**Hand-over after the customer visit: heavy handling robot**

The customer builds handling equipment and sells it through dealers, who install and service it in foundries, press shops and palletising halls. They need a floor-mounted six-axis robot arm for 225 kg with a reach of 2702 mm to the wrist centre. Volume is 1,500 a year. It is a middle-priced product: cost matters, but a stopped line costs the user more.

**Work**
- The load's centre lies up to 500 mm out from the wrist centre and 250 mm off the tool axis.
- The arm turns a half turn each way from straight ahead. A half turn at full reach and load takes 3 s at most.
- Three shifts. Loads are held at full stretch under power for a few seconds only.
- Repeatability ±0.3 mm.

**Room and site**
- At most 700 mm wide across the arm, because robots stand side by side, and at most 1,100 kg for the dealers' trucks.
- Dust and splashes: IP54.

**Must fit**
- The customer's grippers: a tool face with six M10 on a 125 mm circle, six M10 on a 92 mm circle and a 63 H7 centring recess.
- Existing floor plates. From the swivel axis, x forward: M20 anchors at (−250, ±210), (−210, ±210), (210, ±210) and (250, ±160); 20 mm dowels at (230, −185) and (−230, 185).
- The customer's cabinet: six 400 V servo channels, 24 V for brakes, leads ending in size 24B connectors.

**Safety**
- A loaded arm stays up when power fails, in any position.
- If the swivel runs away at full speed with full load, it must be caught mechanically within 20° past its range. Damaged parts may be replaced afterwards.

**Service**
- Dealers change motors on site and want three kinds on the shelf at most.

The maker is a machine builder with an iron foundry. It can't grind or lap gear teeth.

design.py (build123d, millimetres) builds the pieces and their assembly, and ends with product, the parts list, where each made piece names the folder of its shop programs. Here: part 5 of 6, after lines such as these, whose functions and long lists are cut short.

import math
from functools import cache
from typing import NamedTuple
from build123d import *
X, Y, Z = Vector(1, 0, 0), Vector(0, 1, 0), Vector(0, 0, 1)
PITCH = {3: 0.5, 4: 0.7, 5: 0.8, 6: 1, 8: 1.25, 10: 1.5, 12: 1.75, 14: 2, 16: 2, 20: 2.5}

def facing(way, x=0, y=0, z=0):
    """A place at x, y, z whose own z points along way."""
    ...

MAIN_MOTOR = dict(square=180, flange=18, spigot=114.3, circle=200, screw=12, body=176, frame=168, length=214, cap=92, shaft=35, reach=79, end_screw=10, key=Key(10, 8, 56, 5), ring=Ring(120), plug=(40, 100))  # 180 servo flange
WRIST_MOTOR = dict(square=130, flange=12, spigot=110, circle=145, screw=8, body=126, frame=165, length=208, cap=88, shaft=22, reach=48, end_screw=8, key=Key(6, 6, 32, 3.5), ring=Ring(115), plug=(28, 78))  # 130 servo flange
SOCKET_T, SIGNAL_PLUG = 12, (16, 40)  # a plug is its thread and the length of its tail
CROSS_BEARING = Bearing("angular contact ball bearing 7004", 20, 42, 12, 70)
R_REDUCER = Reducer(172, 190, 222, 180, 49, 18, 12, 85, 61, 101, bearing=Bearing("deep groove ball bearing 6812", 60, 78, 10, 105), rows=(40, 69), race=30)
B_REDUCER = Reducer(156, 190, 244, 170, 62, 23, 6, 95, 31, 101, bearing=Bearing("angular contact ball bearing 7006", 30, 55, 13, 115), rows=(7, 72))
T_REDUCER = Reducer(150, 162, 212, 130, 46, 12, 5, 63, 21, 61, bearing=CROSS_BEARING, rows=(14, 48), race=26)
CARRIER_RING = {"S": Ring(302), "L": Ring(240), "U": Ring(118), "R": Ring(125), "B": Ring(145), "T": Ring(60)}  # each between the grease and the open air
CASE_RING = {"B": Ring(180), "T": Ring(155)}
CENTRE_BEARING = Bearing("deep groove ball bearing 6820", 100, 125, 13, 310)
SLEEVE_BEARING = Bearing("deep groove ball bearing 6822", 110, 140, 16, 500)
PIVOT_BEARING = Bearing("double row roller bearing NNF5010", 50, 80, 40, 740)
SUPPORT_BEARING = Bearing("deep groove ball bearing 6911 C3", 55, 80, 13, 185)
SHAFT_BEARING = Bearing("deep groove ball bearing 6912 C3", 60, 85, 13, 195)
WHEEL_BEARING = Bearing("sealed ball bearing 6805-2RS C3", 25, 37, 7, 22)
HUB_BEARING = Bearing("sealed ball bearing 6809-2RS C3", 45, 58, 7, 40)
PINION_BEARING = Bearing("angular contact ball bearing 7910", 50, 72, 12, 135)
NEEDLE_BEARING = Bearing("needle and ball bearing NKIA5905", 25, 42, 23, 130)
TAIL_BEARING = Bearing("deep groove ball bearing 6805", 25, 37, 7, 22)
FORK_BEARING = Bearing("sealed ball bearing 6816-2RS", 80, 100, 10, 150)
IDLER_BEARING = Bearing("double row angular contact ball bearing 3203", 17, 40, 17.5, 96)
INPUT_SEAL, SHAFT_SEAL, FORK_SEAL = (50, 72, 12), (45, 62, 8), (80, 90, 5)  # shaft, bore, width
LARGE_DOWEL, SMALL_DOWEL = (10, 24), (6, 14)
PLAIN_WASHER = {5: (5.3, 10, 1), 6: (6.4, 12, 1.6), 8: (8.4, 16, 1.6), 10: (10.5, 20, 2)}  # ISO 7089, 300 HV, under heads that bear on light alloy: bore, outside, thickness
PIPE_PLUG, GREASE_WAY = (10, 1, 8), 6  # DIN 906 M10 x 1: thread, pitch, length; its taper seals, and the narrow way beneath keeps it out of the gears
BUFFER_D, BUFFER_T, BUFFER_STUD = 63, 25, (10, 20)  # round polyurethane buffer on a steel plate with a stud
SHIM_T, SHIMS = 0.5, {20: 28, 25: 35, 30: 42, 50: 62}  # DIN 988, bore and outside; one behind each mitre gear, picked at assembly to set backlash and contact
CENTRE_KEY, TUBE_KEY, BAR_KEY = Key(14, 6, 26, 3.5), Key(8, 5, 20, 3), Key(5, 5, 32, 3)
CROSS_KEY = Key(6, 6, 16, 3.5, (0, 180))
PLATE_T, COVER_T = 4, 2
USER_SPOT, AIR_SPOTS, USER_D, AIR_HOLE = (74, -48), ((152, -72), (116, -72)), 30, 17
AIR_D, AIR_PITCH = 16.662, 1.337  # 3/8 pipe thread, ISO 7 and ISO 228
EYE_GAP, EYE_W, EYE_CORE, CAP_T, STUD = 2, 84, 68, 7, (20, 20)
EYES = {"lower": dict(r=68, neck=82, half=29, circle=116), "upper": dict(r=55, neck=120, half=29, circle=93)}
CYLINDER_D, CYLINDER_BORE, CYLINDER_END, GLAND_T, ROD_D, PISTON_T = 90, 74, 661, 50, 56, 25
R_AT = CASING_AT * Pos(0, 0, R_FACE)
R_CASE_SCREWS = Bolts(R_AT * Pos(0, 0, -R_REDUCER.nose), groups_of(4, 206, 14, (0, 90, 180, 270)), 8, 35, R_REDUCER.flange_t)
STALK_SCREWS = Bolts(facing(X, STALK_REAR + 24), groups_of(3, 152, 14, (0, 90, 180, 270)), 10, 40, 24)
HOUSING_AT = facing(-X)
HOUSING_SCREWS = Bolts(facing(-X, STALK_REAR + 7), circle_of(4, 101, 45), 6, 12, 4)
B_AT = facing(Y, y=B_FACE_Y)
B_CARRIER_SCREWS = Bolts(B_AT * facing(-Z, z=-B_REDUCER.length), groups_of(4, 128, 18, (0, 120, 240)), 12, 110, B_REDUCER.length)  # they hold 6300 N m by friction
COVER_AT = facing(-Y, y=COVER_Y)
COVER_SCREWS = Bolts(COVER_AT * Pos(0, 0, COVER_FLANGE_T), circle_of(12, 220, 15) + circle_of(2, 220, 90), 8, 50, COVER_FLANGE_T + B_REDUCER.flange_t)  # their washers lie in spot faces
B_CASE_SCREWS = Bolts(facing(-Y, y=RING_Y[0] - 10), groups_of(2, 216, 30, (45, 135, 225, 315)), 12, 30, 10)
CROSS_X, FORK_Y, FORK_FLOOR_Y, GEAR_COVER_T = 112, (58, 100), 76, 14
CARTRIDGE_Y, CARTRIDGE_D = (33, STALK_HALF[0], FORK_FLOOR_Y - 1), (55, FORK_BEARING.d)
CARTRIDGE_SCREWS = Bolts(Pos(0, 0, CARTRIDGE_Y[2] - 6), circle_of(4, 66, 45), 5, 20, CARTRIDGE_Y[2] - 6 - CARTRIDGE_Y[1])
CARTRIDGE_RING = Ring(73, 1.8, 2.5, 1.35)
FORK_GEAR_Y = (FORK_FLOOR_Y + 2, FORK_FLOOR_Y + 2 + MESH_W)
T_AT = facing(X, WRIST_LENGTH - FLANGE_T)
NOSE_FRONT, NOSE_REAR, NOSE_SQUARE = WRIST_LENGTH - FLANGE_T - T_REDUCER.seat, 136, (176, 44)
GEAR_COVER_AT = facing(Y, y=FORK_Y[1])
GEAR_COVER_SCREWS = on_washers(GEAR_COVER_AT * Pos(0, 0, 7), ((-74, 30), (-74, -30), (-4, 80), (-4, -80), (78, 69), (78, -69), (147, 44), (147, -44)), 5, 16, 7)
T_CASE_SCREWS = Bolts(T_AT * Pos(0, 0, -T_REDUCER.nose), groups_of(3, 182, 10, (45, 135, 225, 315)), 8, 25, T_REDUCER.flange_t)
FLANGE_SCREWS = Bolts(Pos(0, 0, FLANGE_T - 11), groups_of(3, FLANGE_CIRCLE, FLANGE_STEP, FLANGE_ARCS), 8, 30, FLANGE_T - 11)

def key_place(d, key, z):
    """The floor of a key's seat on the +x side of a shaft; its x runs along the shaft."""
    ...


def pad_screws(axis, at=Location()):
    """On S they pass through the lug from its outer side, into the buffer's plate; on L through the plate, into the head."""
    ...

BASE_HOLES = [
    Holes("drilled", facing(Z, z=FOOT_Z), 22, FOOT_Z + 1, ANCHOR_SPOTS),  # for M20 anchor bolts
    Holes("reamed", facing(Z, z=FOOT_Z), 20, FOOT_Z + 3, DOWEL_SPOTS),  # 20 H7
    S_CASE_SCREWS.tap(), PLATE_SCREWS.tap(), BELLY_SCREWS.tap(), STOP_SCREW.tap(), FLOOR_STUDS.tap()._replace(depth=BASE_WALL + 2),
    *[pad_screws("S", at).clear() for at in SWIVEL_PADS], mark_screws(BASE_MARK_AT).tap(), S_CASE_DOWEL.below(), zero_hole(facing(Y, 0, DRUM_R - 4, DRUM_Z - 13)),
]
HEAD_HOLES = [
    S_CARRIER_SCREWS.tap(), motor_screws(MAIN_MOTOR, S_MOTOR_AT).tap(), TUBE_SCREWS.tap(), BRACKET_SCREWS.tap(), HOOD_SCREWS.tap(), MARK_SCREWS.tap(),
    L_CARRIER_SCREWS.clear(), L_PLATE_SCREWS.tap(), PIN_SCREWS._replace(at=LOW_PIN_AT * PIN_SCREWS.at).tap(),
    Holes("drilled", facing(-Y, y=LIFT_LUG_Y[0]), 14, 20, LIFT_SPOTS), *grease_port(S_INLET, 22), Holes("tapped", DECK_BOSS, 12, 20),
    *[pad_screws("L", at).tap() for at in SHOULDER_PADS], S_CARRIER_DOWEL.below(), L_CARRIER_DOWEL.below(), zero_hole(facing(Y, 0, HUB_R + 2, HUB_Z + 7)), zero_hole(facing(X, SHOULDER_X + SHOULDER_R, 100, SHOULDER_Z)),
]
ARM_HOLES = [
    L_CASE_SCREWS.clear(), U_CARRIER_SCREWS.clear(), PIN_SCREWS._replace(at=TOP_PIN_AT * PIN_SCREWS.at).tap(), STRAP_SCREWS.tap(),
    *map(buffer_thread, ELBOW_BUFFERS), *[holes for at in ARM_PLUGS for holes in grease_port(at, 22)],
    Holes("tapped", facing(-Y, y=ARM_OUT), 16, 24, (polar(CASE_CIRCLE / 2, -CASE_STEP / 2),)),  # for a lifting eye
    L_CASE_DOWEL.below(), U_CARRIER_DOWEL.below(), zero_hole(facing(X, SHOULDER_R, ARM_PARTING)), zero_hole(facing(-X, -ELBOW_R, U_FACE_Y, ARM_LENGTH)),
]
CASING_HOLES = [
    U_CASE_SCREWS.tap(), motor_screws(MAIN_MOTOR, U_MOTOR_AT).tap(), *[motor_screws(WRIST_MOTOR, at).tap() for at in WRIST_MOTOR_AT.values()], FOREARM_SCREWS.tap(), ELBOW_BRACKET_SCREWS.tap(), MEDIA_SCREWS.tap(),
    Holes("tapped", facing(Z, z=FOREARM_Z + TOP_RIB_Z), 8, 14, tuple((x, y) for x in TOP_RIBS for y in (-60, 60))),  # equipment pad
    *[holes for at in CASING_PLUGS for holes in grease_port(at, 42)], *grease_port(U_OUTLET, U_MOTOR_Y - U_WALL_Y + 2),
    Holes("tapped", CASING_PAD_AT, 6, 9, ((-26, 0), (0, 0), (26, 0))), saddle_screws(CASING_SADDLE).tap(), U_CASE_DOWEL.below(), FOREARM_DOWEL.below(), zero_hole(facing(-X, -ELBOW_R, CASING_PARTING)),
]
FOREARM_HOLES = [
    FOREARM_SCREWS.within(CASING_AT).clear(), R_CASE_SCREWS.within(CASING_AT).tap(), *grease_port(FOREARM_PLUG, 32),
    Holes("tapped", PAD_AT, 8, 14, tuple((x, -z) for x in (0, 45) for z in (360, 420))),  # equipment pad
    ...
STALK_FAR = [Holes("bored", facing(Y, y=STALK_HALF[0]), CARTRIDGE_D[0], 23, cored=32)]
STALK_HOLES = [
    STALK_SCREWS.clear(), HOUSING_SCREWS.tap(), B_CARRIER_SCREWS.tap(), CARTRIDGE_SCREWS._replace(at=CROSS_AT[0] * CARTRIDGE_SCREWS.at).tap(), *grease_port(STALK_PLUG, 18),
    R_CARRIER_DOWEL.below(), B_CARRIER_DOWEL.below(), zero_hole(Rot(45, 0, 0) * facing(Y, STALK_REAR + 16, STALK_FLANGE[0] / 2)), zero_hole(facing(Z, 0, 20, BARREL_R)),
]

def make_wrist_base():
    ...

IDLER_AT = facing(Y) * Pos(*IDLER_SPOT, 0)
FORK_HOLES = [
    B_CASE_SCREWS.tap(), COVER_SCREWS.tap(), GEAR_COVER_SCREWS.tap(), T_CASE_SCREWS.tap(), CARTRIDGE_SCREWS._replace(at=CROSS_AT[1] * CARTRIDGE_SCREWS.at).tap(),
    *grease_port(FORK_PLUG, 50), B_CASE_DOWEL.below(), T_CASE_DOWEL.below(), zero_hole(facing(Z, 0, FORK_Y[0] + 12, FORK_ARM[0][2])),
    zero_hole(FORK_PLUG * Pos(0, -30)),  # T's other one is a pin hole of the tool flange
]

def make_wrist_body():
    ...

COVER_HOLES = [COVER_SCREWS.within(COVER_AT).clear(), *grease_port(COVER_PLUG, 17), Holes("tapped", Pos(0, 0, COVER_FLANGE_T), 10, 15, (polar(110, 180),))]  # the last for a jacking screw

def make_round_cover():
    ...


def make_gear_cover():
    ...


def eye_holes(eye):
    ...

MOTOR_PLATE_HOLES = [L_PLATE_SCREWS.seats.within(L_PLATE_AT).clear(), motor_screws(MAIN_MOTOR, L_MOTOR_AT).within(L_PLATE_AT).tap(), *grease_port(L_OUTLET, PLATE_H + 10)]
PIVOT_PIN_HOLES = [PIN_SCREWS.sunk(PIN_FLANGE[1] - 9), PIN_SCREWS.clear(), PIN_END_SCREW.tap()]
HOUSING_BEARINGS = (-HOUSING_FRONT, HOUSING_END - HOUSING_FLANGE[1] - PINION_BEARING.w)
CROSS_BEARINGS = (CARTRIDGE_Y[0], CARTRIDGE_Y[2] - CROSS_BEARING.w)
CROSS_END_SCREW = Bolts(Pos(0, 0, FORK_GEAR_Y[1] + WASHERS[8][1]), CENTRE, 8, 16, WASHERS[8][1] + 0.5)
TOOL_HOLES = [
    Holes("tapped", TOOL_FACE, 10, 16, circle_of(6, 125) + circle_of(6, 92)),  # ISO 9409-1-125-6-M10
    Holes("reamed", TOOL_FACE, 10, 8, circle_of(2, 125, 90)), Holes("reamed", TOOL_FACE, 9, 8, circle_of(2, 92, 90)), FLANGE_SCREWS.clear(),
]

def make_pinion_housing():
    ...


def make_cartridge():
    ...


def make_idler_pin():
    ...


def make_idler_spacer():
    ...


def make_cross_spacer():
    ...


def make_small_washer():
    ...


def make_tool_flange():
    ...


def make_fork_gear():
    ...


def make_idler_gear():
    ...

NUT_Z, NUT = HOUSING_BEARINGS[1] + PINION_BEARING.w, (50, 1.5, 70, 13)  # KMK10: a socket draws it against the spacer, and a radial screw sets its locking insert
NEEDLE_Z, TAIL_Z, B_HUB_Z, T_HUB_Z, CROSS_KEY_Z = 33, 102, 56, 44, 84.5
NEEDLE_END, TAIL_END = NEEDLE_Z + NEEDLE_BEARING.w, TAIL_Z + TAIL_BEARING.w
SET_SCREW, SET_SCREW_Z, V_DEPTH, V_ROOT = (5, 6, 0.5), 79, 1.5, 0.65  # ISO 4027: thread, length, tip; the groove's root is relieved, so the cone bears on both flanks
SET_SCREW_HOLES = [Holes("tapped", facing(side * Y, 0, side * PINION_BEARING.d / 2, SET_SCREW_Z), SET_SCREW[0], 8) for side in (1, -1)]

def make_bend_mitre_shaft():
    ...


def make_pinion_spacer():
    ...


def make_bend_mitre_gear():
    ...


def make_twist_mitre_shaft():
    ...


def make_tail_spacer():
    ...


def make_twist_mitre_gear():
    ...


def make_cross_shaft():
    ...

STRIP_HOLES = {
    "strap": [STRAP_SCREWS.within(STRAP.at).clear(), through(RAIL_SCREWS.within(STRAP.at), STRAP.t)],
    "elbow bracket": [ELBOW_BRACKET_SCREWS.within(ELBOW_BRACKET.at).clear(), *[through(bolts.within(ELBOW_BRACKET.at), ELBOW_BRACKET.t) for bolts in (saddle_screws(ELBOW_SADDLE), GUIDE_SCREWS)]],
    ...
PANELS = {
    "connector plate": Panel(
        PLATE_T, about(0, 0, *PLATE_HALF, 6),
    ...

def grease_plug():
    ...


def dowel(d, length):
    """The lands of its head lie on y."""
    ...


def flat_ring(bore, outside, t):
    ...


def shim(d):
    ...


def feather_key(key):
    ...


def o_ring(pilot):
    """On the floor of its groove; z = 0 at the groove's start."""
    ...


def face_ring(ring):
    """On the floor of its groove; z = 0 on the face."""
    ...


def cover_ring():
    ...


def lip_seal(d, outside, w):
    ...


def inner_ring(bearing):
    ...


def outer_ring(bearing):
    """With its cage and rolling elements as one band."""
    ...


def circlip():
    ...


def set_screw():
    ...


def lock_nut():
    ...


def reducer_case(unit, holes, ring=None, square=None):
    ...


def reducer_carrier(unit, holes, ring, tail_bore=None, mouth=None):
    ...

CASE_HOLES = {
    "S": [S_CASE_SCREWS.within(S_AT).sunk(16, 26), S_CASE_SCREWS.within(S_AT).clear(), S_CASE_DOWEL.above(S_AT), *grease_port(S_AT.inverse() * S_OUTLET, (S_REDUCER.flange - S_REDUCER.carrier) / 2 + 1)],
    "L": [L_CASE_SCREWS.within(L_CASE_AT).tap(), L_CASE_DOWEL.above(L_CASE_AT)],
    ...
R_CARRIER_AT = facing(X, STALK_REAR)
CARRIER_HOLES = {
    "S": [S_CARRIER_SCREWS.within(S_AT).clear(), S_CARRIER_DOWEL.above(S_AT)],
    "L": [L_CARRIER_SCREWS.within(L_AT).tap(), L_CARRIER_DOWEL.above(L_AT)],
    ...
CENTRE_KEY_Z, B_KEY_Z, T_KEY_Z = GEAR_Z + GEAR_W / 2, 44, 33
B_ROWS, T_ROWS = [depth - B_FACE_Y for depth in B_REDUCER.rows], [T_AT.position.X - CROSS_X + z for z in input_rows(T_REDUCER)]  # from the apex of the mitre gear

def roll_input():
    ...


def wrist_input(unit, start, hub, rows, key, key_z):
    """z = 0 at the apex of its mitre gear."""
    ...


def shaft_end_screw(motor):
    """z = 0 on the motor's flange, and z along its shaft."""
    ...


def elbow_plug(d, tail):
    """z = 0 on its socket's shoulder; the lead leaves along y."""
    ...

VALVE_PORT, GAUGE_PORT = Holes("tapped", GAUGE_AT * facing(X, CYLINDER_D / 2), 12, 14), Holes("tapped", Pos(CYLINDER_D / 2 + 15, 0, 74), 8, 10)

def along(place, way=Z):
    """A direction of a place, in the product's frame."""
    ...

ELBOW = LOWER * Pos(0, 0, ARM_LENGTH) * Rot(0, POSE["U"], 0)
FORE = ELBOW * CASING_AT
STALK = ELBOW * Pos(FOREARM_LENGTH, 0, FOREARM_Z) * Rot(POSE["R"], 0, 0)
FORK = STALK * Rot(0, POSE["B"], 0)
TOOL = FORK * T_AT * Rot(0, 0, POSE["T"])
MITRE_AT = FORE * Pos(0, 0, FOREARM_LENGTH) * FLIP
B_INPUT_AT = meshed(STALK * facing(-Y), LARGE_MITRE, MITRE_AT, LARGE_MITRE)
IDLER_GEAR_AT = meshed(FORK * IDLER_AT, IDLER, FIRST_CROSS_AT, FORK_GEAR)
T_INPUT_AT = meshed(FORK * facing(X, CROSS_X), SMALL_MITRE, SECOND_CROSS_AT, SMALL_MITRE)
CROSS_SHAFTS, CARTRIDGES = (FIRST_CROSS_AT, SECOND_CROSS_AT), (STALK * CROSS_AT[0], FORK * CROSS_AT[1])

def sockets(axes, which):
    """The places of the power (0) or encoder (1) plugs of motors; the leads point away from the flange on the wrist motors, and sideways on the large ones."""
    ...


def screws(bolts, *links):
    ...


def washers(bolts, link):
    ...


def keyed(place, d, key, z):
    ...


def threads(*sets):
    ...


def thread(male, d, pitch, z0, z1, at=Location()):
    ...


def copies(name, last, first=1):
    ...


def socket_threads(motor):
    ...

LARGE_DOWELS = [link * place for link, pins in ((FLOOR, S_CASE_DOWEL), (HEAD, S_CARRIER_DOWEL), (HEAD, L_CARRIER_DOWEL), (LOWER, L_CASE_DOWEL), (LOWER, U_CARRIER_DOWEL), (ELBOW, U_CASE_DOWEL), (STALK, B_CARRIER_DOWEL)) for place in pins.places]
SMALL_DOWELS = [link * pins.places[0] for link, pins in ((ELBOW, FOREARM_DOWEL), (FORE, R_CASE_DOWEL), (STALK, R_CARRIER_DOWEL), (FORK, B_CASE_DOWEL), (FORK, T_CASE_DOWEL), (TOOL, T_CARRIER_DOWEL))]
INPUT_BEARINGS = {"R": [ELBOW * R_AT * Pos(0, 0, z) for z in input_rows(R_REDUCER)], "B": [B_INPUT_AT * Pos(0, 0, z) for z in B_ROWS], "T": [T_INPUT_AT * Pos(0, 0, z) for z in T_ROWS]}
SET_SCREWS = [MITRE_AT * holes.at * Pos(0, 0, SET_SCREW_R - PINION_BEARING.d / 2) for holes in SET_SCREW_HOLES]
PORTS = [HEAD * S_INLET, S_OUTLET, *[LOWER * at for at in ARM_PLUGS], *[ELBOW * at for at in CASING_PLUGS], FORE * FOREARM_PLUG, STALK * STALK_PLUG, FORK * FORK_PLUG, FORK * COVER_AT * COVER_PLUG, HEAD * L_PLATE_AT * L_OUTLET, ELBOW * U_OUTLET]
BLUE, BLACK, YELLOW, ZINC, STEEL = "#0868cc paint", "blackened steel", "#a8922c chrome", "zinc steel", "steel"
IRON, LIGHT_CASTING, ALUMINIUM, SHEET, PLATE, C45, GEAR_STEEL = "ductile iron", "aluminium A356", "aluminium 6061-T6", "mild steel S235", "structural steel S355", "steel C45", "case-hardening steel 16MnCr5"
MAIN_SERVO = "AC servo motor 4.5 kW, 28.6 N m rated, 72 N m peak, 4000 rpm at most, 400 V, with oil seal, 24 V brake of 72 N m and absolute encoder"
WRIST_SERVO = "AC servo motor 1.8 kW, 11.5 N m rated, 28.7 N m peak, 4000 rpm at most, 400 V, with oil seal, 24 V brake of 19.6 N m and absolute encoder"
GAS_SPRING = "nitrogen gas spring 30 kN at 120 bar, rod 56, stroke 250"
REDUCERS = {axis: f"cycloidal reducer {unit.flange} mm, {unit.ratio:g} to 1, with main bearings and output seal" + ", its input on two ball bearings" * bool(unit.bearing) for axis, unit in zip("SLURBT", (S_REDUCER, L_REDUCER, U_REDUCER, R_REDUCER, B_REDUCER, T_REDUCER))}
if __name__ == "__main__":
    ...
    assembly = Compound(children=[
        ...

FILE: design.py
        STALK * R_CARRIER_AT * reducer_carrier(R_REDUCER, CARRIER_HOLES["R"], CARRIER_RING["R"]),  # Roll reducer carrier-1
        STALK * R_CARRIER_AT * face_ring(CARRIER_RING["R"]),  # Roll carrier ring-1
        ELBOW * R_AT * Pos(0, 0, 5 - R_REDUCER.seat - R_REDUCER.pilot_t) * o_ring(R_REDUCER.pilot),  # Roll reducer ring-1
        ELBOW * R_AT * roll_input(),  # Roll reducer input-1
        *[at * inner_ring(R_REDUCER.bearing) for at in INPUT_BEARINGS["R"]],  # Roll reducer inner ring
        *[at * outer_ring(R_REDUCER.bearing) for at in INPUT_BEARINGS["R"]],  # Roll reducer outer ring
        *screws(R_CASE_SCREWS, ELBOW),  # Roll case screw
        STALK * make_wrist_base(),  # Wrist base-1
        *screws(STALK_SCREWS, STALK),  # Wrist base screw
        STALK * HOUSING_AT * make_pinion_housing(),  # Pinion housing-1
        *screws(HOUSING_SCREWS, STALK),  # Housing screw
        *[at * inner_ring(PINION_BEARING) for at in [MITRE_AT * Pos(0, 0, z) for z in HOUSING_BEARINGS]],  # Pinion bearing inner ring
        *[at * outer_ring(PINION_BEARING) for at in [MITRE_AT * Pos(0, 0, z) for z in HOUSING_BEARINGS]],  # Pinion bearing outer ring
        MITRE_AT * make_bend_mitre_shaft(),  # Bend mitre shaft-1
        MITRE_AT * Pos(0, 0, HOUSING_BEARINGS[0] - SHIM_T) * shim(PINION_BEARING.d),  # Large shim-1
        MITRE_AT * make_pinion_spacer(),  # Pinion spacer-1
        MITRE_AT * Pos(0, 0, NUT_Z) * lock_nut(),  # Lock nut-1
        MITRE_AT * Pos(0, 0, NEEDLE_Z) * inner_ring(NEEDLE_BEARING),  # Needle bearing inner ring-1
        MITRE_AT * Pos(0, 0, NEEDLE_Z) * outer_ring(NEEDLE_BEARING),  # Needle bearing outer ring-1
        MITRE_AT * make_twist_mitre_shaft(),  # Twist mitre shaft-1
        MITRE_AT * Pos(0, 0, NEEDLE_Z - SHIM_T) * shim(NEEDLE_BEARING.d),  # Twist shim-1
        MITRE_AT * Pos(0, 0, TAIL_Z) * inner_ring(TAIL_BEARING),  # Tail bearing inner ring-1
        MITRE_AT * Pos(0, 0, TAIL_Z) * outer_ring(TAIL_BEARING),  # Tail bearing outer ring-1
        MITRE_AT * Pos(0, 0, TAIL_END) * circlip(),  # Tail circlip-1
        MITRE_AT * make_tail_spacer(),  # Tail spacer-1
        *[at * set_screw() for at in SET_SCREWS],  # Spacer set screw
        FORK * make_wrist_body(),  # Wrist body-1
        FORK * B_AT * reducer_case(B_REDUCER, CASE_HOLES["B"], CASE_RING["B"]),  # Bend reducer case-1
        STALK * B_AT * reducer_carrier(B_REDUCER, CARRIER_HOLES["B"], CARRIER_RING["B"]),  # Bend reducer carrier-1
        STALK * B_AT * face_ring(CARRIER_RING["B"]),  # Bend carrier ring-1
        FORK * B_AT * facing(-Z, z=-B_REDUCER.seat) * face_ring(CASE_RING["B"]),  # Bend reducer ring-1
        B_INPUT_AT * wrist_input(B_REDUCER, 32, B_HUB_Z, B_ROWS, TUBE_KEY, B_KEY_Z),  # Bend reducer input-1
        *[at * inner_ring(B_REDUCER.bearing) for at in INPUT_BEARINGS["B"]],  # Bend reducer inner ring
        *[at * outer_ring(B_REDUCER.bearing) for at in INPUT_BEARINGS["B"]],  # Bend reducer outer ring
        B_INPUT_AT * Pos(0, 0, B_HUB_Z - SHIM_T) * shim(B_REDUCER.bearing.d),  # Bend shim-1
        B_INPUT_AT * make_bend_mitre_gear(),  # Bend mitre gear-1
        B_INPUT_AT * key_place(B_REDUCER.bearing.d, TUBE_KEY, B_KEY_Z) * feather_key(TUBE_KEY),  # Tube key-4
        *screws(B_CARRIER_SCREWS, STALK),  # Bend carrier screw
        *screws(B_CASE_SCREWS, FORK),  # Bend case screw
        FORK * COVER_AT * make_round_cover(),  # Round cover-1
        *[at * flat_ring(*PLAIN_WASHER[8]) for at in washers(COVER_SCREWS, FORK)],  # Round cover washer
        *screws(COVER_SCREWS, FORK),  # Round cover screw
        *[at * make_cartridge() for at in CARTRIDGES],  # Cartridge
        *screws(CARTRIDGE_SCREWS, *CARTRIDGES),  # Cartridge screw
        *[at * inner_ring(CROSS_BEARING) for at in [at * Pos(0, 0, z) for at in CARTRIDGES for z in CROSS_BEARINGS]],  # Cross bearing inner ring
        *[at * outer_ring(CROSS_BEARING) for at in [at * Pos(0, 0, z) for at in CARTRIDGES for z in CROSS_BEARINGS]],  # Cross bearing outer ring
        CARTRIDGES[0] * Pos(0, 0, FORK_FLOOR_Y - 3 - FORK_BEARING.w) * inner_ring(FORK_BEARING),  # Fork bearing inner ring-1
        CARTRIDGES[0] * Pos(0, 0, FORK_FLOOR_Y - 3 - FORK_BEARING.w) * outer_ring(FORK_BEARING),  # Fork bearing outer ring-1
        CARTRIDGES[0] * Pos(0, 0, FORK_Y[0]) * lip_seal(*FORK_SEAL),  # Fork seal-1
        STALK * STALK_FAR[0].at * face_ring(CARTRIDGE_RING),  # Cartridge ring-1
        *[at * make_cross_shaft() for at in CROSS_SHAFTS],  # Cross shaft
        *[at * make_cross_spacer() for at in CROSS_SHAFTS],  # Cross spacer
        *[at * feather_key(CROSS_KEY) for place, z in zip((*CROSS_SHAFTS, T_INPUT_AT), (CROSS_KEY_Z, CROSS_KEY_Z, T_KEY_Z)) for at in keyed(place, CROSS_BEARING.d, CROSS_KEY, z)],  # Cross key
        *[at * shim(CROSS_BEARING.d) for at in [place * Pos(0, 0, z - SHIM_T) for place, z in zip((*CROSS_SHAFTS, T_INPUT_AT), (CARTRIDGE_Y[0], CARTRIDGE_Y[0], T_HUB_Z))]],  # Small shim
        *[at * make_fork_gear() for at in CROSS_SHAFTS],  # Fork gear
        FORK * IDLER_AT * make_idler_pin(),  # Idler pin-1
        FORK * IDLER_AT * make_idler_spacer(),  # Idler spacer-1
        FORK * IDLER_AT * Pos(0, 0, FORK_GEAR_Y[0]) * inner_ring(IDLER_BEARING),  # Idler bearing inner ring-1
        FORK * IDLER_AT * Pos(0, 0, FORK_GEAR_Y[0]) * outer_ring(IDLER_BEARING),  # Idler bearing outer ring-1
        IDLER_GEAR_AT * make_idler_gear(),  # Idler gear-1
        *[at * make_small_washer() for at in [at * Pos(0, 0, FORK_GEAR_Y[1]) for at in CROSS_SHAFTS]],  # Small washer
        *screws(CROSS_END_SCREW, *CROSS_SHAFTS),  # Fork gear screw
        FORK * GEAR_COVER_AT * make_gear_cover(),  # Gear cover-1
        FORK * GEAR_COVER_AT * cover_ring(),  # Gear cover ring-1
        *[at * flat_ring(*PLAIN_WASHER[5]) for at in washers(GEAR_COVER_SCREWS, FORK)],  # Gear cover washer
        *screws(GEAR_COVER_SCREWS, FORK),  # Gear cover screw
        FORK * T_AT * reducer_case(T_REDUCER, CASE_HOLES["T"], CASE_RING["T"], NOSE_SQUARE[0] - 4),  # Twist reducer case-1
        TOOL * reducer_carrier(T_REDUCER, CARRIER_HOLES["T"], CARRIER_RING["T"]),  # Twist reducer carrier-1
        TOOL * face_ring(CARRIER_RING["T"]),  # Twist carrier ring-1
        FORK * T_AT * facing(-Z, z=-T_REDUCER.seat) * face_ring(CASE_RING["T"]),  # Twist reducer ring-1
        T_INPUT_AT * wrist_input(T_REDUCER, 22, T_HUB_Z, T_ROWS, CROSS_KEY, T_KEY_Z),  # Twist reducer input-1
        *[at * inner_ring(T_REDUCER.bearing) for at in INPUT_BEARINGS["T"]],  # Twist reducer inner ring
        *[at * outer_ring(T_REDUCER.bearing) for at in INPUT_BEARINGS["T"]],  # Twist reducer outer ring
        T_INPUT_AT * make_twist_mitre_gear(),  # Twist mitre gear-1
        *screws(T_CASE_SCREWS, FORK),  # Twist case screw
        TOOL * make_tool_flange(),  # Tool flange-1
        *screws(FLANGE_SCREWS, TOOL),  # Flange screw
        *[at * dowel(*LARGE_DOWEL) for at in LARGE_DOWELS],  # Large dowel
        *[at * dowel(*SMALL_DOWEL) for at in SMALL_DOWELS],  # Small dowel
        *[at * elbow_plug(*MAIN_MOTOR["plug"]) for at in sockets("SLU", 0)],  # Main power plug
        *[at * elbow_plug(*WRIST_MOTOR["plug"]) for at in sockets("RBT", 0)],  # Power plug
        *[at * elbow_plug(*SIGNAL_PLUG) for at in sockets("SLURBT", 1)],  # Encoder plug
        *[at * grease_plug() for at in PORTS],  # Grease plug
    ])

    UP, DOWN, REAR, NEAR, FAR = Z, -Z, -X, -Y, Y
    AHEAD, BACK, OUT, IN = along(FORE), -along(FORE), along(FORK, X), -along(FORK, X)

    product = {
        "name": "Six-axis handling robot, 225 kg payload",
        "yearly": 1500,
        "pieces": {
            "Base": {"folder": "base", "material": IRON, "finish": BLUE, "threads": threads(*BASE_HOLES)},
            "Swivel reducer case": {"bought": REDUCERS["S"], "finish": BLUE, "grams": 24000, "threads": threads(*CASE_HOLES["S"])},
            "Swivel reducer carrier": {"bought": REDUCERS["S"], "finish": STEEL, "grams": 56000},
            "Swivel carrier ring": {"bought": "O-ring 302 x 3", "material": "rubber NBR", "finish": "black rubber"},
            "Swivel reducer ring": {"bought": "O-ring 395 x 3", "material": "rubber NBR", "finish": "black rubber"},
            "Swivel reducer input": {"bought": REDUCERS["S"], "finish": STEEL, "grams": 4000},
            "Swivel case screw": {"bought": "ISO4762 M14x40", "finish": BLUE},
            "Connector plate": {"folder": "connector_plate", "material": SHEET, "finish": BLUE, "threads": threads(*PANELS["connector plate"].holes)},
            "Connector plate screw": {"bought": "ISO4762 M6x12", "finish": BLUE},
            "Battery hatch": {"folder": "battery_hatch", "material": SHEET, "finish": BLUE},
            "Hatch screw": {"bought": "ISO4762 M4x6", "finish": BLUE},
            "Standoff": {"bought": "STANDOFF M3x12", "finish": "zinc steel"},
            "Battery board": {"folder": "battery_board", "material": "FR4", "finish": "green"},
            "Board screw": {"bought": "ISO4762 M3x8", "finish": ZINC},
            "Main socket": {"bought": "heavy duty modular connector size 24B, coded, 690 V: five modules of 2 poles 70 A, one of 12 poles 10 A, leading earth", "finish": "grey paint", "grams": 520},
            "Second socket": {"bought": "heavy duty modular connector size 24B, coded, 690 V: three modules of 3 poles 40 A, three of 12 poles 10 A, leading earth", "finish": "grey paint", "grams": 460},
            "Socket screw": {"bought": "ISO4762 M4x10", "finish": ZINC},
            "User socket": {"bought": "round bulkhead connector M30, 24 poles, with cap", "finish": ZINC, "grams": 110, "threads": [thread(True, USER_D, 1.5, 0, -18)]},
            "User socket nut": {"bought": "lock nut M30 x 1.5", "finish": ZINC, "threads": [thread(False, USER_D, 1.5, -PLATE_T, -PLATE_T - 6)]},
            "Air union": {"bought": "bulkhead union Rc3/8, plugged", "finish": "brass", "grams": 45, "threads": [thread(True, AIR_D, AIR_PITCH, 0, -18)]},
            "Air union nut": {"bought": "lock nut G3/8", "finish": "brass", "threads": [thread(False, AIR_D, AIR_PITCH, -PLATE_T, -PLATE_T - 6)]},
            "Belly plate": {"folder": "belly_plate", "material": SHEET, "finish": BLUE},
            "Belly screw": {"bought": "ISO4762 M5x10", "finish": ZINC},
            "Floor stud": {"bought": "ISO4762 M6x25", "finish": ZINC},
            "Stud nut": {"bought": "ISO7040 M6", "finish": ZINC},
            "Earth lug": {"bought": "ring terminal M6 for 6 mm2", "finish": ZINC, "grams": 3, "material": "copper"},
            "Harness grip": {"bought": "split multi-cable grip 74 x 50, six bores", "material": "rubber EPDM", "finish": "black rubber"},
            "Grip clamp": {"bought": "saddle clamp for 72 mm pipe", "finish": ZINC, "grams": 100},
            "Stop lever": {"folder": "stop_lever", "material": PLATE, "finish": BLACK},
            "Stop bush": {"folder": "stop_bush", "material": "alloy steel 42CrMo4", "finish": YELLOW},
            "Stop screw": {"bought": "ISO4762 M12x100", "finish": BLACK},
            "Swivel buffer": {"bought": "buffer rail 28 x 20 x 60, polyurethane 95 Shore A on an 8 mm steel plate with two M8 threads", "finish": "black rubber", "grams": 125, "threads": threads(pad_screws("S").tap())},
            "Swivel buffer screw": {"bought": "ISO4762 M8x80", "finish": BLUE},
            "Shoulder buffer": {"bought": "buffer rail 28 x 20 x 80, polyurethane 95 Shore A on a steel plate", "finish": BLUE, "grams": 105},
            "Buffer screw": {"bought": "ISO4762 M5x12", "finish": BLUE},
            "Turning head": {"folder": "turning_head", "material": IRON, "finish": BLUE, "threads": threads(*HEAD_HOLES)},
            "Swivel carrier screw": {"bought": "ISO4762 M14x150", "finish": BLACK},
            "Centre gear": {"folder": "centre_gear", "material": GEAR_STEEL, "finish": STEEL},
            "Centre key": {"bought": "feather key DIN 6885 14 x 6 x 26", "finish": STEEL},
            "Centre bearing inner ring": {"bought": CENTRE_BEARING.name, "finish": STEEL, "grams": 0.35 * CENTRE_BEARING.grams},
            "Centre bearing outer ring": {"bought": CENTRE_BEARING.name, "finish": STEEL, "grams": 0.65 * CENTRE_BEARING.grams},
            "Sleeve bearing inner ring": {"bought": SLEEVE_BEARING.name, "finish": STEEL, "grams": 0.35 * SLEEVE_BEARING.grams},
            "Sleeve bearing outer ring": {"bought": SLEEVE_BEARING.name, "finish": STEEL, "grams": 0.65 * SLEEVE_BEARING.grams},
            "Cable tube": {"folder": "cable_tube", "material": ALUMINIUM, "finish": "aluminium"},
            "Cable seal": {"bought": "split multi-cable seal 74 x 30, six bores", "material": "rubber EPDM", "finish": "black rubber"},
            "Cable tube ring": {"bought": "O-ring 103 x 3", "material": "rubber NBR", "finish": "black rubber"},
            "Tube end ring": {"bought": "O-ring 79 x 3", "material": "rubber NBR", "finish": "black rubber"},
            "Cable tube washer": {"bought": "ISO7089 M6", "finish": BLUE},
            "Cable tube screw": {"bought": "ISO4762 M6x16", "finish": BLUE},
            "Main motor frame": {"bought": MAIN_SERVO, "finish": "black paint", "grams": 8500, "threads": socket_threads(MAIN_MOTOR)},
            "Main motor stator": {"bought": MAIN_SERVO, "finish": "copper", "grams": 8500},
            "Main motor brake": {"bought": MAIN_SERVO, "finish": "zinc steel", "grams": 3200},
            "Main motor encoder": {"bought": MAIN_SERVO, "finish": "green plastic", "grams": 300},
            "Main motor rotor": {"bought": MAIN_SERVO, "finish": STEEL, "grams": 5500, "threads": threads(shaft_end_screw(MAIN_MOTOR).tap())},
            "Main motor key": {"bought": "feather key DIN 6885 10 x 8 x 56", "finish": STEEL},
            "Main motor ring": {"bought": "O-ring 120 x 3", "material": "rubber NBR", "finish": "black rubber"},
            "Main motor screw": {"bought": "ISO4762 M12x35", "finish": BLACK},
            "Swivel pinion": {"folder": "swivel_pinion", "material": GEAR_STEEL, "finish": STEEL},
            "Support bearing inner ring": {"bought": SUPPORT_BEARING.name, "finish": STEEL, "grams": 0.35 * SUPPORT_BEARING.grams},
            "Support bearing outer ring": {"bought": SUPPORT_BEARING.name, "finish": STEEL, "grams": 0.65 * SUPPORT_BEARING.grams},
            "Swivel washer": {"folder": "swivel_washer", "material": C45, "finish": BLACK},
            "Swivel pinion screw": {"bought": "ISO4762 M10x25", "finish": BLACK},
            "Shoulder reducer case": {"bought": REDUCERS["L"], "finish": STEEL, "grams": 27000, "threads": threads(*CASE_HOLES["L"])},
            "Shoulder reducer carrier": {"bought": REDUCERS["L"], "finish": STEEL, "grams": 26000, "threads": threads(*CARRIER_HOLES["L"])},
            "Shoulder carrier ring": {"bought": "O-ring 240 x 3", "material": "rubber NBR", "finish": "black rubber"},
            "Shoulder reducer ring": {"bought": "O-ring 279 x 3", "material": "rubber NBR", "finish": "black rubber"},
            "Shoulder reducer input": {"bought": REDUCERS["L"], "finish": STEEL, "grams": 1100},
            "Shoulder carrier screw": {"bought": "ISO4762 M12x40", "finish": BLACK},
            "Motor plate": {"folder": "motor_plate", "material": ALUMINIUM, "finish": BLUE, "threads": threads(*MOTOR_PLATE_HOLES)},
            "Motor plate ring": {"bought": "O-ring 251 x 3", "material": "rubber NBR", "finish": "black rubber"},
            "Motor plate washer": {"bought": "ISO7089 M10", "finish": BLUE},
            "Motor plate screw": {"bought": "ISO4762 M10x40", "finish": BLUE},
            "Input seal": {"bought": "shaft seal DIN 3760 50 x 72 x 12", "finish": "black rubber", "material": "rubber FKM"},
            "Input gear screw": {"bought": "ISO4762 M10x80", "finish": BLACK},
            "Cable hood": {"folder": "cable_hood", "material": PLATE, "finish": "#4a4740 paint"},
            "Hood screw": {"bought": "ISO4762 M6x12", "finish": ZINC},
            "Zero mark": {"folder": "zero_mark", "material": PLATE, "finish": YELLOW},
            "Zero mark screw": {"bought": "ISO4762 M4x10", "finish": YELLOW},
            "Head bracket": {"folder": "head_bracket", "material": PLATE, "finish": "black paint", "threads": threads(*STRIP_HOLES["head bracket"])},
            "Head bracket screw": {"bought": "ISO4762 M8x20", "finish": ZINC},
            "Lower arm": {"folder": "lower_arm", "material": IRON, "finish": BLUE, "threads": threads(*ARM_HOLES)},
            "Shoulder case screw": {"bought": "ISO4762 M12x100", "finish": BLUE},
            "Elbow carrier screw": {"bought": "ISO4762 M12x55", "finish": BLUE},
            "Elbow buffer": {"bought": "stop buffer 63 x 25, polyurethane 95 Shore A on a steel plate, stud M10 x 20", "finish": BLUE, "grams": 165, "threads": [thread(True, BUFFER_STUD[0], PITCH[BUFFER_STUD[0]], 0, -BUFFER_STUD[1])]},
            "Rail strap": {"folder": "rail_strap", "material": PLATE, "finish": "black paint", "threads": threads(*STRIP_HOLES["strap"])},
            "Strap screw": {"bought": "ISO4762 M10x25", "finish": ZINC},
            "Cable rail": {"folder": "cable_rail", "material": PLATE, "finish": "black paint", "threads": threads(*PANELS["rail"].holes)},
            "Rail screw": {"bought": "ISO4762 M8x16", "finish": BLACK},
            "Elbow bracket": {"folder": "elbow_bracket", "material": PLATE, "finish": "black paint", "threads": threads(*STRIP_HOLES["elbow bracket"])},
            "Elbow bracket screw": {"bought": "ISO4762 M8x20", "finish": ZINC},
            "Saddle": {"bought": "saddle clamp for 58 mm conduit", "finish": ZINC, "grams": 80},
            "Saddle screw": {"bought": "ISO4762 M6x8", "finish": ZINC},
            "Pivot pin": {"folder": "pivot_pin", "material": "alloy steel 42CrMo4", "finish": BLUE, "threads": threads(*PIVOT_PIN_HOLES)},
            "Pivot pin screw": {"bought": "ISO4762 M10x25", "finish": BLACK},

            "Pivot bearing inner ring": {"bought": PIVOT_BEARING.name, "finish": STEEL, "grams": 0.35 * PIVOT_BEARING.grams},
            "Pivot bearing outer ring": {"bought": PIVOT_BEARING.name, "finish": STEEL, "grams": 0.65 * PIVOT_BEARING.grams},
            "Pivot washer": {"folder": "pivot_washer", "material": C45, "finish": BLACK},
            "Pivot end screw": {"bought": "ISO4762 M12x30", "finish": BLACK},
            "Lower eye": {"folder": "lower_eye", "material": IRON, "finish": BLUE, "threads": threads(*eye_holes(EYES["lower"]))},
            "Upper eye": {"folder": "upper_eye", "material": IRON, "finish": BLUE, "threads": threads(*eye_holes(EYES["upper"]))},
            "Lower cap": {"folder": "lower_cap", "material": ALUMINIUM, "finish": BLUE},
            "Upper cap": {"folder": "upper_cap", "material": ALUMINIUM, "finish": BLUE},
            "Cap washer": {"bought": "ISO7089 M5", "finish": BLUE},
            "Lower cap screw": {"bought": "ISO4762 M5x12", "finish": BLUE},
            "Upper cap screw": {"bought": "ISO4762 M5x12", "finish": BLUE},
            "Spring cylinder": {"bought": GAS_SPRING, "finish": "black paint", "grams": 12200, "threads": [thread(True, STUD[0], PITCH[STUD[0]], EYES["upper"]["neck"], EYES["upper"]["neck"] - STUD[1]), *threads(VALVE_PORT)]},
            "Spring rod": {"bought": GAS_SPRING, "finish": "chrome", "grams": 6500, "threads": [thread(True, STUD[0], PITCH[STUD[0]], EYES["lower"]["neck"], EYES["lower"]["neck"] - STUD[1])]},
            "Spring valve": {"bought": "gas spring filling valve, M12", "finish": STEEL, "grams": 300, "threads": [thread(True, VALVE_PORT.d, PITCH[VALVE_PORT.d], 0, -11, facing(X, CYLINDER_D / 2)), *threads(GAUGE_PORT)]},
            "Spring gauge": {"bought": "pressure gauge 30 mm, 250 bar, M8", "finish": "yellow paint", "grams": 60, "threads": [thread(True, GAUGE_PORT.d, PITCH[GAUGE_PORT.d], 0, -8, GAUGE_PORT.at)]},
            "Elbow casing": {"folder": "elbow_casing", "material": IRON, "finish": BLUE, "threads": threads(*CASING_HOLES)},
            "Elbow reducer case": {"bought": REDUCERS["U"], "finish": STEEL, "grams": 27000},
            "Elbow reducer carrier": {"bought": REDUCERS["U"], "finish": STEEL, "grams": 26000, "threads": threads(*CARRIER_HOLES["U"])},
            "Elbow carrier ring": {"bought": "O-ring 118 x 3", "material": "rubber NBR", "finish": "black rubber"},
            "Elbow reducer ring": {"bought": "O-ring 279 x 3", "material": "rubber NBR", "finish": "black rubber"},
            "Elbow reducer input": {"bought": REDUCERS["U"], "finish": STEEL, "grams": 1100},
            "Elbow case screw": {"bought": "ISO4762 M12x50", "finish": BLACK},
            "Media bracket": {"folder": "media_bracket", "material": PLATE, "finish": BLUE},
            "Media screw": {"bought": "ISO4762 M6x12", "finish": BLUE},
            "Cable guide": {"folder": "cable_guide", "material": PLATE, "finish": "black paint"},
            "Guide screw": {"bought": "ISO4762 M6x12", "finish": ZINC},
            "Wrist motor frame": {"bought": WRIST_SERVO, "finish": "black paint", "grams": 3800, "threads": socket_threads(WRIST_MOTOR)},
            "Wrist motor stator": {"bought": WRIST_SERVO, "finish": "copper", "grams": 3700},
            "Wrist motor brake": {"bought": WRIST_SERVO, "finish": "zinc steel", "grams": 1400},
            "Wrist motor encoder": {"bought": WRIST_SERVO, "finish": "green plastic", "grams": 250},
            "Wrist motor rotor": {"bought": WRIST_SERVO, "finish": STEEL, "grams": 2100, "threads": threads(shaft_end_screw(WRIST_MOTOR).tap())},
            "Wrist motor key": {"bought": "feather key DIN 6885 6 x 6 x 32", "finish": STEEL},
            "Wrist motor ring": {"bought": "O-ring 115 x 3", "material": "rubber NBR", "finish": "black rubber"},
            "Wrist motor screw": {"bought": "ISO4762 M8x25", "finish": BLACK},
            "Roll pinion": {"folder": "roll_pinion", "material": GEAR_STEEL, "finish": STEEL},
            "Roll wheel": {"folder": "roll_wheel", "material": GEAR_STEEL, "finish": STEEL},
            "Roll shaft": {"folder": "roll_shaft", "material": "hardened shaft steel", "finish": STEEL},
            "Tube key": {"bought": "feather key DIN 6885 8 x 5 x 20", "finish": STEEL},
            "Long tube key": {"bought": "feather key DIN 6885 8 x 5 x 40", "finish": STEEL},
            "Bend pinion": {"folder": "bend_pinion", "material": GEAR_STEEL, "finish": STEEL},
            "Bend wheel": {"folder": "bend_wheel", "material": GEAR_STEEL, "finish": STEEL},
            "Bend shaft": {"folder": "bend_shaft", "material": "hardened shaft steel", "finish": STEEL},
            "Twist pinion": {"folder": "twist_pinion", "material": GEAR_STEEL, "finish": STEEL},
            "Twist wheel": {"folder": "twist_wheel", "material": GEAR_STEEL, "finish": STEEL},
            "Twist shaft": {"folder": "twist_shaft", "material": "hardened shaft steel", "finish": STEEL},
            "Bar key": {"bought": "feather key DIN 6885 5 x 5 x 32", "finish": STEEL},
            "Long bar key": {"bought": "feather key DIN 6885 5 x 5 x 50", "finish": STEEL},
            "Small washer": {"folder": "small_washer", "material": C45, "finish": BLACK},
            "Wrist pinion screw": {"bought": "ISO4762 M8x20", "finish": BLACK},
            "Wheel bearing inner ring": {"bought": WHEEL_BEARING.name, "finish": STEEL, "grams": 0.35 * WHEEL_BEARING.grams},
            "Wheel bearing outer ring": {"bought": WHEEL_BEARING.name, "finish": STEEL, "grams": 0.65 * WHEEL_BEARING.grams},
            "Hub bearing inner ring": {"bought": HUB_BEARING.name, "finish": STEEL, "grams": 0.35 * HUB_BEARING.grams},
            "Hub bearing outer ring": {"bought": HUB_BEARING.name, "finish": STEEL, "grams": 0.65 * HUB_BEARING.grams},
            "Bearing holder": {"folder": "bearing_holder", "material": ALUMINIUM, "finish": "aluminium"},
            "Holder ring": {"bought": "O-ring 145 x 3", "material": "rubber NBR", "finish": "black rubber"},
            "Shaft bearing inner ring": {"bought": SHAFT_BEARING.name, "finish": STEEL, "grams": 0.35 * SHAFT_BEARING.grams},
            "Shaft bearing outer ring": {"bought": SHAFT_BEARING.name, "finish": STEEL, "grams": 0.65 * SHAFT_BEARING.grams},
            "Shaft seal": {"bought": "shaft seal DIN 3760 45 x 62 x 8", "finish": "black rubber", "material": "rubber FKM"},
            "Forearm": {"folder": "forearm", "material": LIGHT_CASTING, "finish": BLUE, "threads": threads(*FOREARM_HOLES)},
            "Forearm washer": {"bought": "ISO7089 M10", "finish": BLUE},
            "Forearm screw": {"bought": "ISO4762 M10x40", "finish": BLUE},
            "Roll reducer case": {"bought": REDUCERS["R"], "finish": BLUE, "grams": 4500},
            "Roll reducer carrier": {"bought": REDUCERS["R"], "finish": STEEL, "grams": 10000, "threads": threads(*CARRIER_HOLES["R"])},
            "Roll carrier ring": {"bought": "O-ring 125 x 3", "material": "rubber NBR", "finish": "black rubber"},
            "Roll reducer ring": {"bought": "O-ring 175 x 3", "material": "rubber NBR", "finish": "black rubber"},
            "Roll reducer input": {"bought": REDUCERS["R"], "finish": STEEL, "grams": 600},
            "Roll reducer inner ring": {"bought": REDUCERS["R"], "finish": STEEL, "grams": 0.35 * R_REDUCER.bearing.grams},
            "Roll reducer outer ring": {"bought": REDUCERS["R"], "finish": STEEL, "grams": 0.65 * R_REDUCER.bearing.grams},
            "Roll case screw": {"bought": "ISO4762 M8x35", "finish": BLUE},
            "Wrist base": {"folder": "wrist_base", "material": IRON, "finish": BLUE, "threads": threads(*STALK_HOLES)},
            "Wrist base screw": {"bought": "ISO4762 M10x40", "finish": BLUE},
            "Pinion housing": {"folder": "pinion_housing", "material": C45, "finish": STEEL},
            "Housing screw": {"bought": "ISO4762 M6x12", "finish": BLACK},
            "Pinion bearing inner ring": {"bought": PINION_BEARING.name, "finish": STEEL, "grams": 0.35 * PINION_BEARING.grams},
            "Pinion bearing outer ring": {"bought": PINION_BEARING.name, "finish": STEEL, "grams": 0.65 * PINION_BEARING.grams},
            "Bend mitre shaft": {"folder": "bend_mitre_shaft", "material": GEAR_STEEL, "finish": STEEL, "threads": [thread(True, *NUT[:2], NUT_Z + NUT[3] + 1, NUT_Z + 0.5), *threads(*SET_SCREW_HOLES)]},
            "Large shim": {"bought": "shim ring DIN 988 50 x 62 x 0.5", "finish": STEEL},
            "Pinion spacer": {"folder": "pinion_spacer", "material": C45, "finish": STEEL},
            "Lock nut": {"bought": "bearing lock nut KMK10 with locking insert", "finish": STEEL, "grams": 170, "threads": [thread(False, *NUT[:2], 0, NUT[3])]},
            "Needle bearing inner ring": {"bought": NEEDLE_BEARING.name, "finish": STEEL, "grams": 0.35 * NEEDLE_BEARING.grams},
            "Needle bearing outer ring": {"bought": NEEDLE_BEARING.name, "finish": STEEL, "grams": 0.65 * NEEDLE_BEARING.grams},
            "Twist mitre shaft": {"folder": "twist_mitre_shaft", "material": GEAR_STEEL, "finish": STEEL},
            "Twist shim": {"bought": "shim ring DIN 988 25 x 35 x 0.5", "finish": STEEL},
            "Tail bearing inner ring": {"bought": TAIL_BEARING.name, "finish": STEEL, "grams": 0.35 * TAIL_BEARING.grams},
            "Tail bearing outer ring": {"bought": TAIL_BEARING.name, "finish": STEEL, "grams": 0.65 * TAIL_BEARING.grams},
            "Tail circlip": {"bought": "circlip DIN 471 25 x 1.2", "material": "spring steel", "finish": BLACK, "flexible": True},
            "Tail spacer": {"folder": "tail_spacer", "material": C45, "finish": STEEL},
            "Spacer set screw": {"bought": "set screw with cone point ISO 4027 M5 x 6", "finish": BLACK, "threads": [thread(True, SET_SCREW[0], PITCH[SET_SCREW[0]], 0, -3.75)]},
            "Wrist body": {"folder": "wrist_body", "material": IRON, "finish": BLUE, "threads": threads(*FORK_HOLES)},
            "Bend reducer case": {"bought": REDUCERS["B"], "finish": BLUE, "grams": 7000},
            "Bend reducer carrier": {"bought": REDUCERS["B"], "finish": STEEL, "grams": 9500},
            "Bend carrier ring": {"bought": "O-ring 145 x 3", "material": "rubber NBR", "finish": "black rubber"},
            "Bend reducer ring": {"bought": "O-ring 180 x 3", "material": "rubber NBR", "finish": "black rubber"},
            "Bend reducer input": {"bought": REDUCERS["B"], "finish": STEEL, "grams": 650},
            "Bend reducer inner ring": {"bought": REDUCERS["B"], "finish": STEEL, "grams": 0.35 * B_REDUCER.bearing.grams},
            "Bend reducer outer ring": {"bought": REDUCERS["B"], "finish": STEEL, "grams": 0.65 * B_REDUCER.bearing.grams},
            "Bend shim": {"bought": "shim ring DIN 988 30 x 42 x 0.5", "finish": STEEL},
            "Bend mitre gear": {"folder": "bend_mitre_gear", "material": GEAR_STEEL, "finish": STEEL},
            "Bend carrier screw": {"bought": "ISO4762 M12x110", "finish": BLACK},
            "Bend case screw": {"bought": "ISO4762 M12x30", "finish": BLACK},
            "Round cover": {"folder": "round_cover", "material": LIGHT_CASTING, "finish": BLUE, "threads": threads(*COVER_HOLES)},
            "Round cover washer": {"bought": "ISO7089 M8", "finish": BLUE},
            "Round cover screw": {"bought": "ISO4762 M8x50", "finish": BLUE},
            "Cartridge": {"folder": "cartridge", "material": C45, "finish": STEEL},
            "Cartridge screw": {"bought": "ISO4762 M5x20", "finish": BLACK},
            "Cross bearing inner ring": {"bought": CROSS_BEARING.name, "finish": STEEL, "grams": 0.35 * CROSS_BEARING.grams},
            "Cross bearing outer ring": {"bought": CROSS_BEARING.name, "finish": STEEL, "grams": 0.65 * CROSS_BEARING.grams},
            "Fork bearing inner ring": {"bought": FORK_BEARING.name, "finish": STEEL, "grams": 0.35 * FORK_BEARING.grams},
            "Fork bearing outer ring": {"bought": FORK_BEARING.name, "finish": STEEL, "grams": 0.65 * FORK_BEARING.grams},
            "Fork seal": {"bought": "shaft seal 80 x 90 x 5", "finish": "black rubber", "material": "rubber FKM"},
            "Cartridge ring": {"bought": "O-ring 73 x 1.8", "material": "rubber NBR", "finish": "black rubber"},
            "Cross shaft": {"folder": "cross_shaft", "material": GEAR_STEEL, "finish": STEEL, "threads": threads(CROSS_END_SCREW.tap())},
            "Cross spacer": {"folder": "cross_spacer", "material": C45, "finish": STEEL},
            "Cross key": {"bought": "feather key DIN 6885 6 x 6 x 16", "finish": STEEL},
            "Small shim": {"bought": "shim ring DIN 988 20 x 28 x 0.5", "finish": STEEL},
            "Fork gear": {"folder": "fork_gear", "material": GEAR_STEEL, "finish": STEEL},
            "Idler pin": {"folder": "idler_pin", "material": C45, "finish": STEEL},
            "Idler spacer": {"folder": "idler_spacer", "material": C45, "finish": STEEL},
            "Idler bearing inner ring": {"bought": IDLER_BEARING.name, "finish": STEEL, "grams": 0.35 * IDLER_BEARING.grams},
            "Idler bearing outer ring": {"bought": IDLER_BEARING.name, "finish": STEEL, "grams": 0.65 * IDLER_BEARING.grams},
            "Idler gear": {"folder": "idler_gear", "material": GEAR_STEEL, "finish": STEEL},
            "Fork gear screw": {"bought": "ISO4762 M8x16", "finish": BLACK},
            "Gear cover": {"folder": "gear_cover", "material": LIGHT_CASTING, "finish": BLUE},
            "Gear cover ring": {"bought": "O-ring 185 x 3", "material": "rubber NBR", "finish": "black rubber"},
            "Gear cover washer": {"bought": "ISO7089 M5", "finish": BLUE},
            "Gear cover screw": {"bought": "ISO4762 M5x16", "finish": BLUE},
            "Twist reducer case": {"bought": REDUCERS["T"], "finish": BLUE, "grams": 2200},
            "Twist reducer carrier": {"bought": REDUCERS["T"], "finish": STEEL, "grams": 5500, "threads": threads(*CARRIER_HOLES["T"])},
            "Twist carrier ring": {"bought": "O-ring 60 x 3", "material": "rubber NBR", "finish": "black rubber"},
            "Twist reducer ring": {"bought": "O-ring 155 x 3", "material": "rubber NBR", "finish": "black rubber"},
            "Twist reducer input": {"bought": REDUCERS["T"], "finish": STEEL, "grams": 220},
            "Twist reducer inner ring": {"bought": REDUCERS["T"], "finish": STEEL, "grams": 0.35 * T_REDUCER.bearing.grams},
            "Twist reducer outer ring": {"bought": REDUCERS["T"], "finish": STEEL, "grams": 0.65 * T_REDUCER.bearing.grams},
            "Twist mitre gear": {"folder": "twist_mitre_gear", "material": GEAR_STEEL, "finish": STEEL},
            "Twist case screw": {"bought": "ISO4762 M8x25", "finish": BLUE},
            "Tool flange": {"folder": "tool_flange", "material": C45, "finish": YELLOW, "threads": threads(*TOOL_HOLES)},
            "Flange screw": {"bought": "ISO4762 M8x30", "finish": BLACK},
            "Large dowel": {"bought": "diamond locating pin 10 x 24, hardened, shank p6", "finish": STEEL, "grams": 12},
            "Small dowel": {"bought": "diamond locating pin 6 x 14, hardened, shank p6", "finish": STEEL, "grams": 2.5},
            "Main power plug": {"bought": "elbow plug M40, keyed, 630 V, 3 poles 75 A, earth and 2 poles for the brake", "finish": "black paint", "grams": 450, "threads": [thread(False, MAIN_MOTOR["plug"][0], 1.5, 1, SOCKET_T)]},
            "Power plug": {"bought": "elbow plug M28, keyed, 630 V, 3 poles 36 A, earth and 2 poles for the brake", "finish": "black paint", "grams": 190, "threads": [thread(False, WRIST_MOTOR["plug"][0], 1.5, 1, SOCKET_T)]},
            "Encoder plug": {"bought": "elbow plug, 10 poles, encoder and battery", "finish": "black paint", "grams": 45, "threads": [thread(False, SIGNAL_PLUG[0], 1, 1, SOCKET_T)]},
            "Grease plug": {"bought": "hexagon socket pipe plug DIN 906 M10 x 1, taper", "finish": BLUE, "grams": 4, "threads": [thread(True, *PIPE_PLUG[:2], 0, -PIPE_PLUG[2])]},
        },
        "bodies": {
            "base": [
                "Base-1", "Swivel reducer case-1", "Swivel reducer ring-1", *copies("Swivel case screw", 20), "Connector plate-1",
                *copies("Connector plate screw", 10), "Battery hatch-1", *copies("Hatch screw", 12), *copies("Standoff", 4), "Battery board-1",
                *copies("Board screw", 4), "Main socket-1", "Second socket-1", *copies("Socket screw", 8), "User socket-1", "User socket nut-1", "Air union-1", "Air union-2",
                "Air union nut-1", "Air union nut-2", "Belly plate-1", *copies("Belly screw", 12), *copies("Floor stud", 3), *copies("Stud nut", 3), "Earth lug-1",
                "Stop bush-1", "Stop screw-1", *copies("Swivel buffer", 2), *copies("Swivel buffer screw", 4), "Harness grip-1", "Grip clamp-1", "Zero mark-2", "Zero mark screw-3",
                "Zero mark screw-4", "Large dowel-1", "Grease plug-2",
            ],
            "head": [
                "Swivel reducer carrier-1", "Swivel carrier ring-1", "Turning head-1", *copies("Swivel carrier screw", 15), "Centre bearing outer ring-1",
                "Cable tube-1", "Cable tube ring-1", "Tube end ring-1", *copies("Cable tube screw", 4), "Main motor frame-1", "Main motor frame-2",
                "Main motor stator-1", "Main motor stator-2", "Main motor brake-1", "Main motor brake-2", "Main motor encoder-1", "Main motor encoder-2",
                "Main motor ring-1", "Main motor ring-2", *copies("Main motor screw", 8), "Shoulder reducer carrier-1", "Shoulder carrier ring-1",
                *copies("Shoulder carrier screw", 27), "Motor plate-1", "Motor plate ring-1", *copies("Motor plate screw", 8), "Input seal-1", "Cable hood-1",
                "Hood screw-1", "Hood screw-2", "Zero mark-1", "Zero mark screw-1", "Zero mark screw-2", "Head bracket-1", "Head bracket screw-1",
                "Head bracket screw-2", "Saddle-4", "Saddle screw-7", "Saddle screw-8", "Pivot pin-1", *copies("Pivot pin screw", 6), "Pivot bearing inner ring-1",
                "Pivot washer-1", "Pivot end screw-1", *copies("Main power plug", 2), "Encoder plug-1", "Encoder plug-2", "Grease plug-1",
                "Grease plug-11", "Cable seal-1", "Support bearing outer ring-1", "Large dowel-2", "Large dowel-3", *copies("Cable tube washer", 4),
                *copies("Motor plate washer", 8), *copies("Shoulder buffer", 2), *copies("Buffer screw", 4), "Sleeve bearing outer ring-1",
            ],
            "centre gear": ["Swivel reducer input-1", "Centre gear-1", "Centre key-1", "Centre bearing inner ring-1", "Sleeve bearing inner ring-1"],
            "elbow": [
                "User socket-2", "User socket nut-2", "Air union-3", "Air union-4", "Air union nut-3", "Air union nut-4", "Main motor frame-3", "Main motor stator-3",
                "Main motor brake-3", "Main motor encoder-3", "Main motor ring-3", *copies("Main motor screw", 12, 9), "Input seal-2", "Elbow casing-1",
                "Elbow reducer case-1", "Elbow reducer ring-1", *copies("Elbow case screw", 24), "Media bracket-1", "Media screw-1", "Media screw-2", "Cable guide-1",
                "Guide screw-1", "Guide screw-2", *copies("Wrist motor frame", 3), *copies("Wrist motor stator", 3), *copies("Wrist motor brake", 3),
                *copies("Wrist motor encoder", 3), *copies("Wrist motor ring", 3), *copies("Wrist motor screw", 12), "Wheel bearing outer ring-1", "Bearing holder-1",
                "Holder ring-1", "Shaft bearing outer ring-1", "Shaft seal-1", "Shaft seal-2", "Forearm-1", *copies("Forearm screw", 16), "Roll reducer case-1",
                "Roll reducer ring-1", *copies("Roll case screw", 16), "Main power plug-3", *copies("Power plug", 3), *copies("Encoder plug", 6, 3), *copies("Grease plug", 7, 5),
                "Grease plug-12", "Saddle-5", "Saddle screw-9", "Saddle screw-10", *copies("Forearm washer", 16), "Large dowel-6", "Small dowel-1", "Small dowel-2",
                "Elbow bracket-1", "Elbow bracket screw-1", "Elbow bracket screw-2", "Saddle-3", "Saddle screw-5", "Saddle screw-6",
            ],
            "stop lever": ["Stop lever-1"],
            "S rotor": ["Main motor rotor-1", "Main motor key-1", "Swivel pinion-1", "Support bearing inner ring-1", "Swivel washer-1", "Swivel pinion screw-1"],
            "L rotor": ["Main motor rotor-2", "Main motor key-2", "Shoulder reducer input-1", "Input gear screw-1"],
            "U rotor": ["Main motor rotor-3", "Main motor key-3", "Input gear screw-2", "Elbow reducer input-1"],
            "lower arm": [
                "Shoulder reducer case-1", "Shoulder reducer ring-1", "Lower arm-1", *copies("Shoulder case screw", 27), *copies("Elbow carrier screw", 27),
                *copies("Elbow buffer", 2), "Rail strap-1", "Strap screw-1", "Strap screw-2", "Cable rail-1", "Rail screw-1", "Rail screw-2",
                *copies("Saddle", 2), *copies("Saddle screw", 4), "Pivot pin-2",
                *copies("Pivot pin screw", 12, 7), "Pivot bearing inner ring-2", "Pivot washer-2", "Pivot end screw-2", "Elbow reducer carrier-1",
                "Elbow carrier ring-1", "Grease plug-3", "Grease plug-4", "Large dowel-4", "Large dowel-5",
            ],
            "spring rod": ["Pivot bearing outer ring-1", "Lower eye-1", "Lower cap-1", *copies("Cap washer", 6), *copies("Lower cap screw", 6), "Spring rod-1"],
            "spring cylinder": ["Pivot bearing outer ring-2", "Upper eye-1", "Upper cap-1", *copies("Cap washer", 12, 7), *copies("Upper cap screw", 6), "Spring cylinder-1", "Spring valve-1", "Spring gauge-1"],
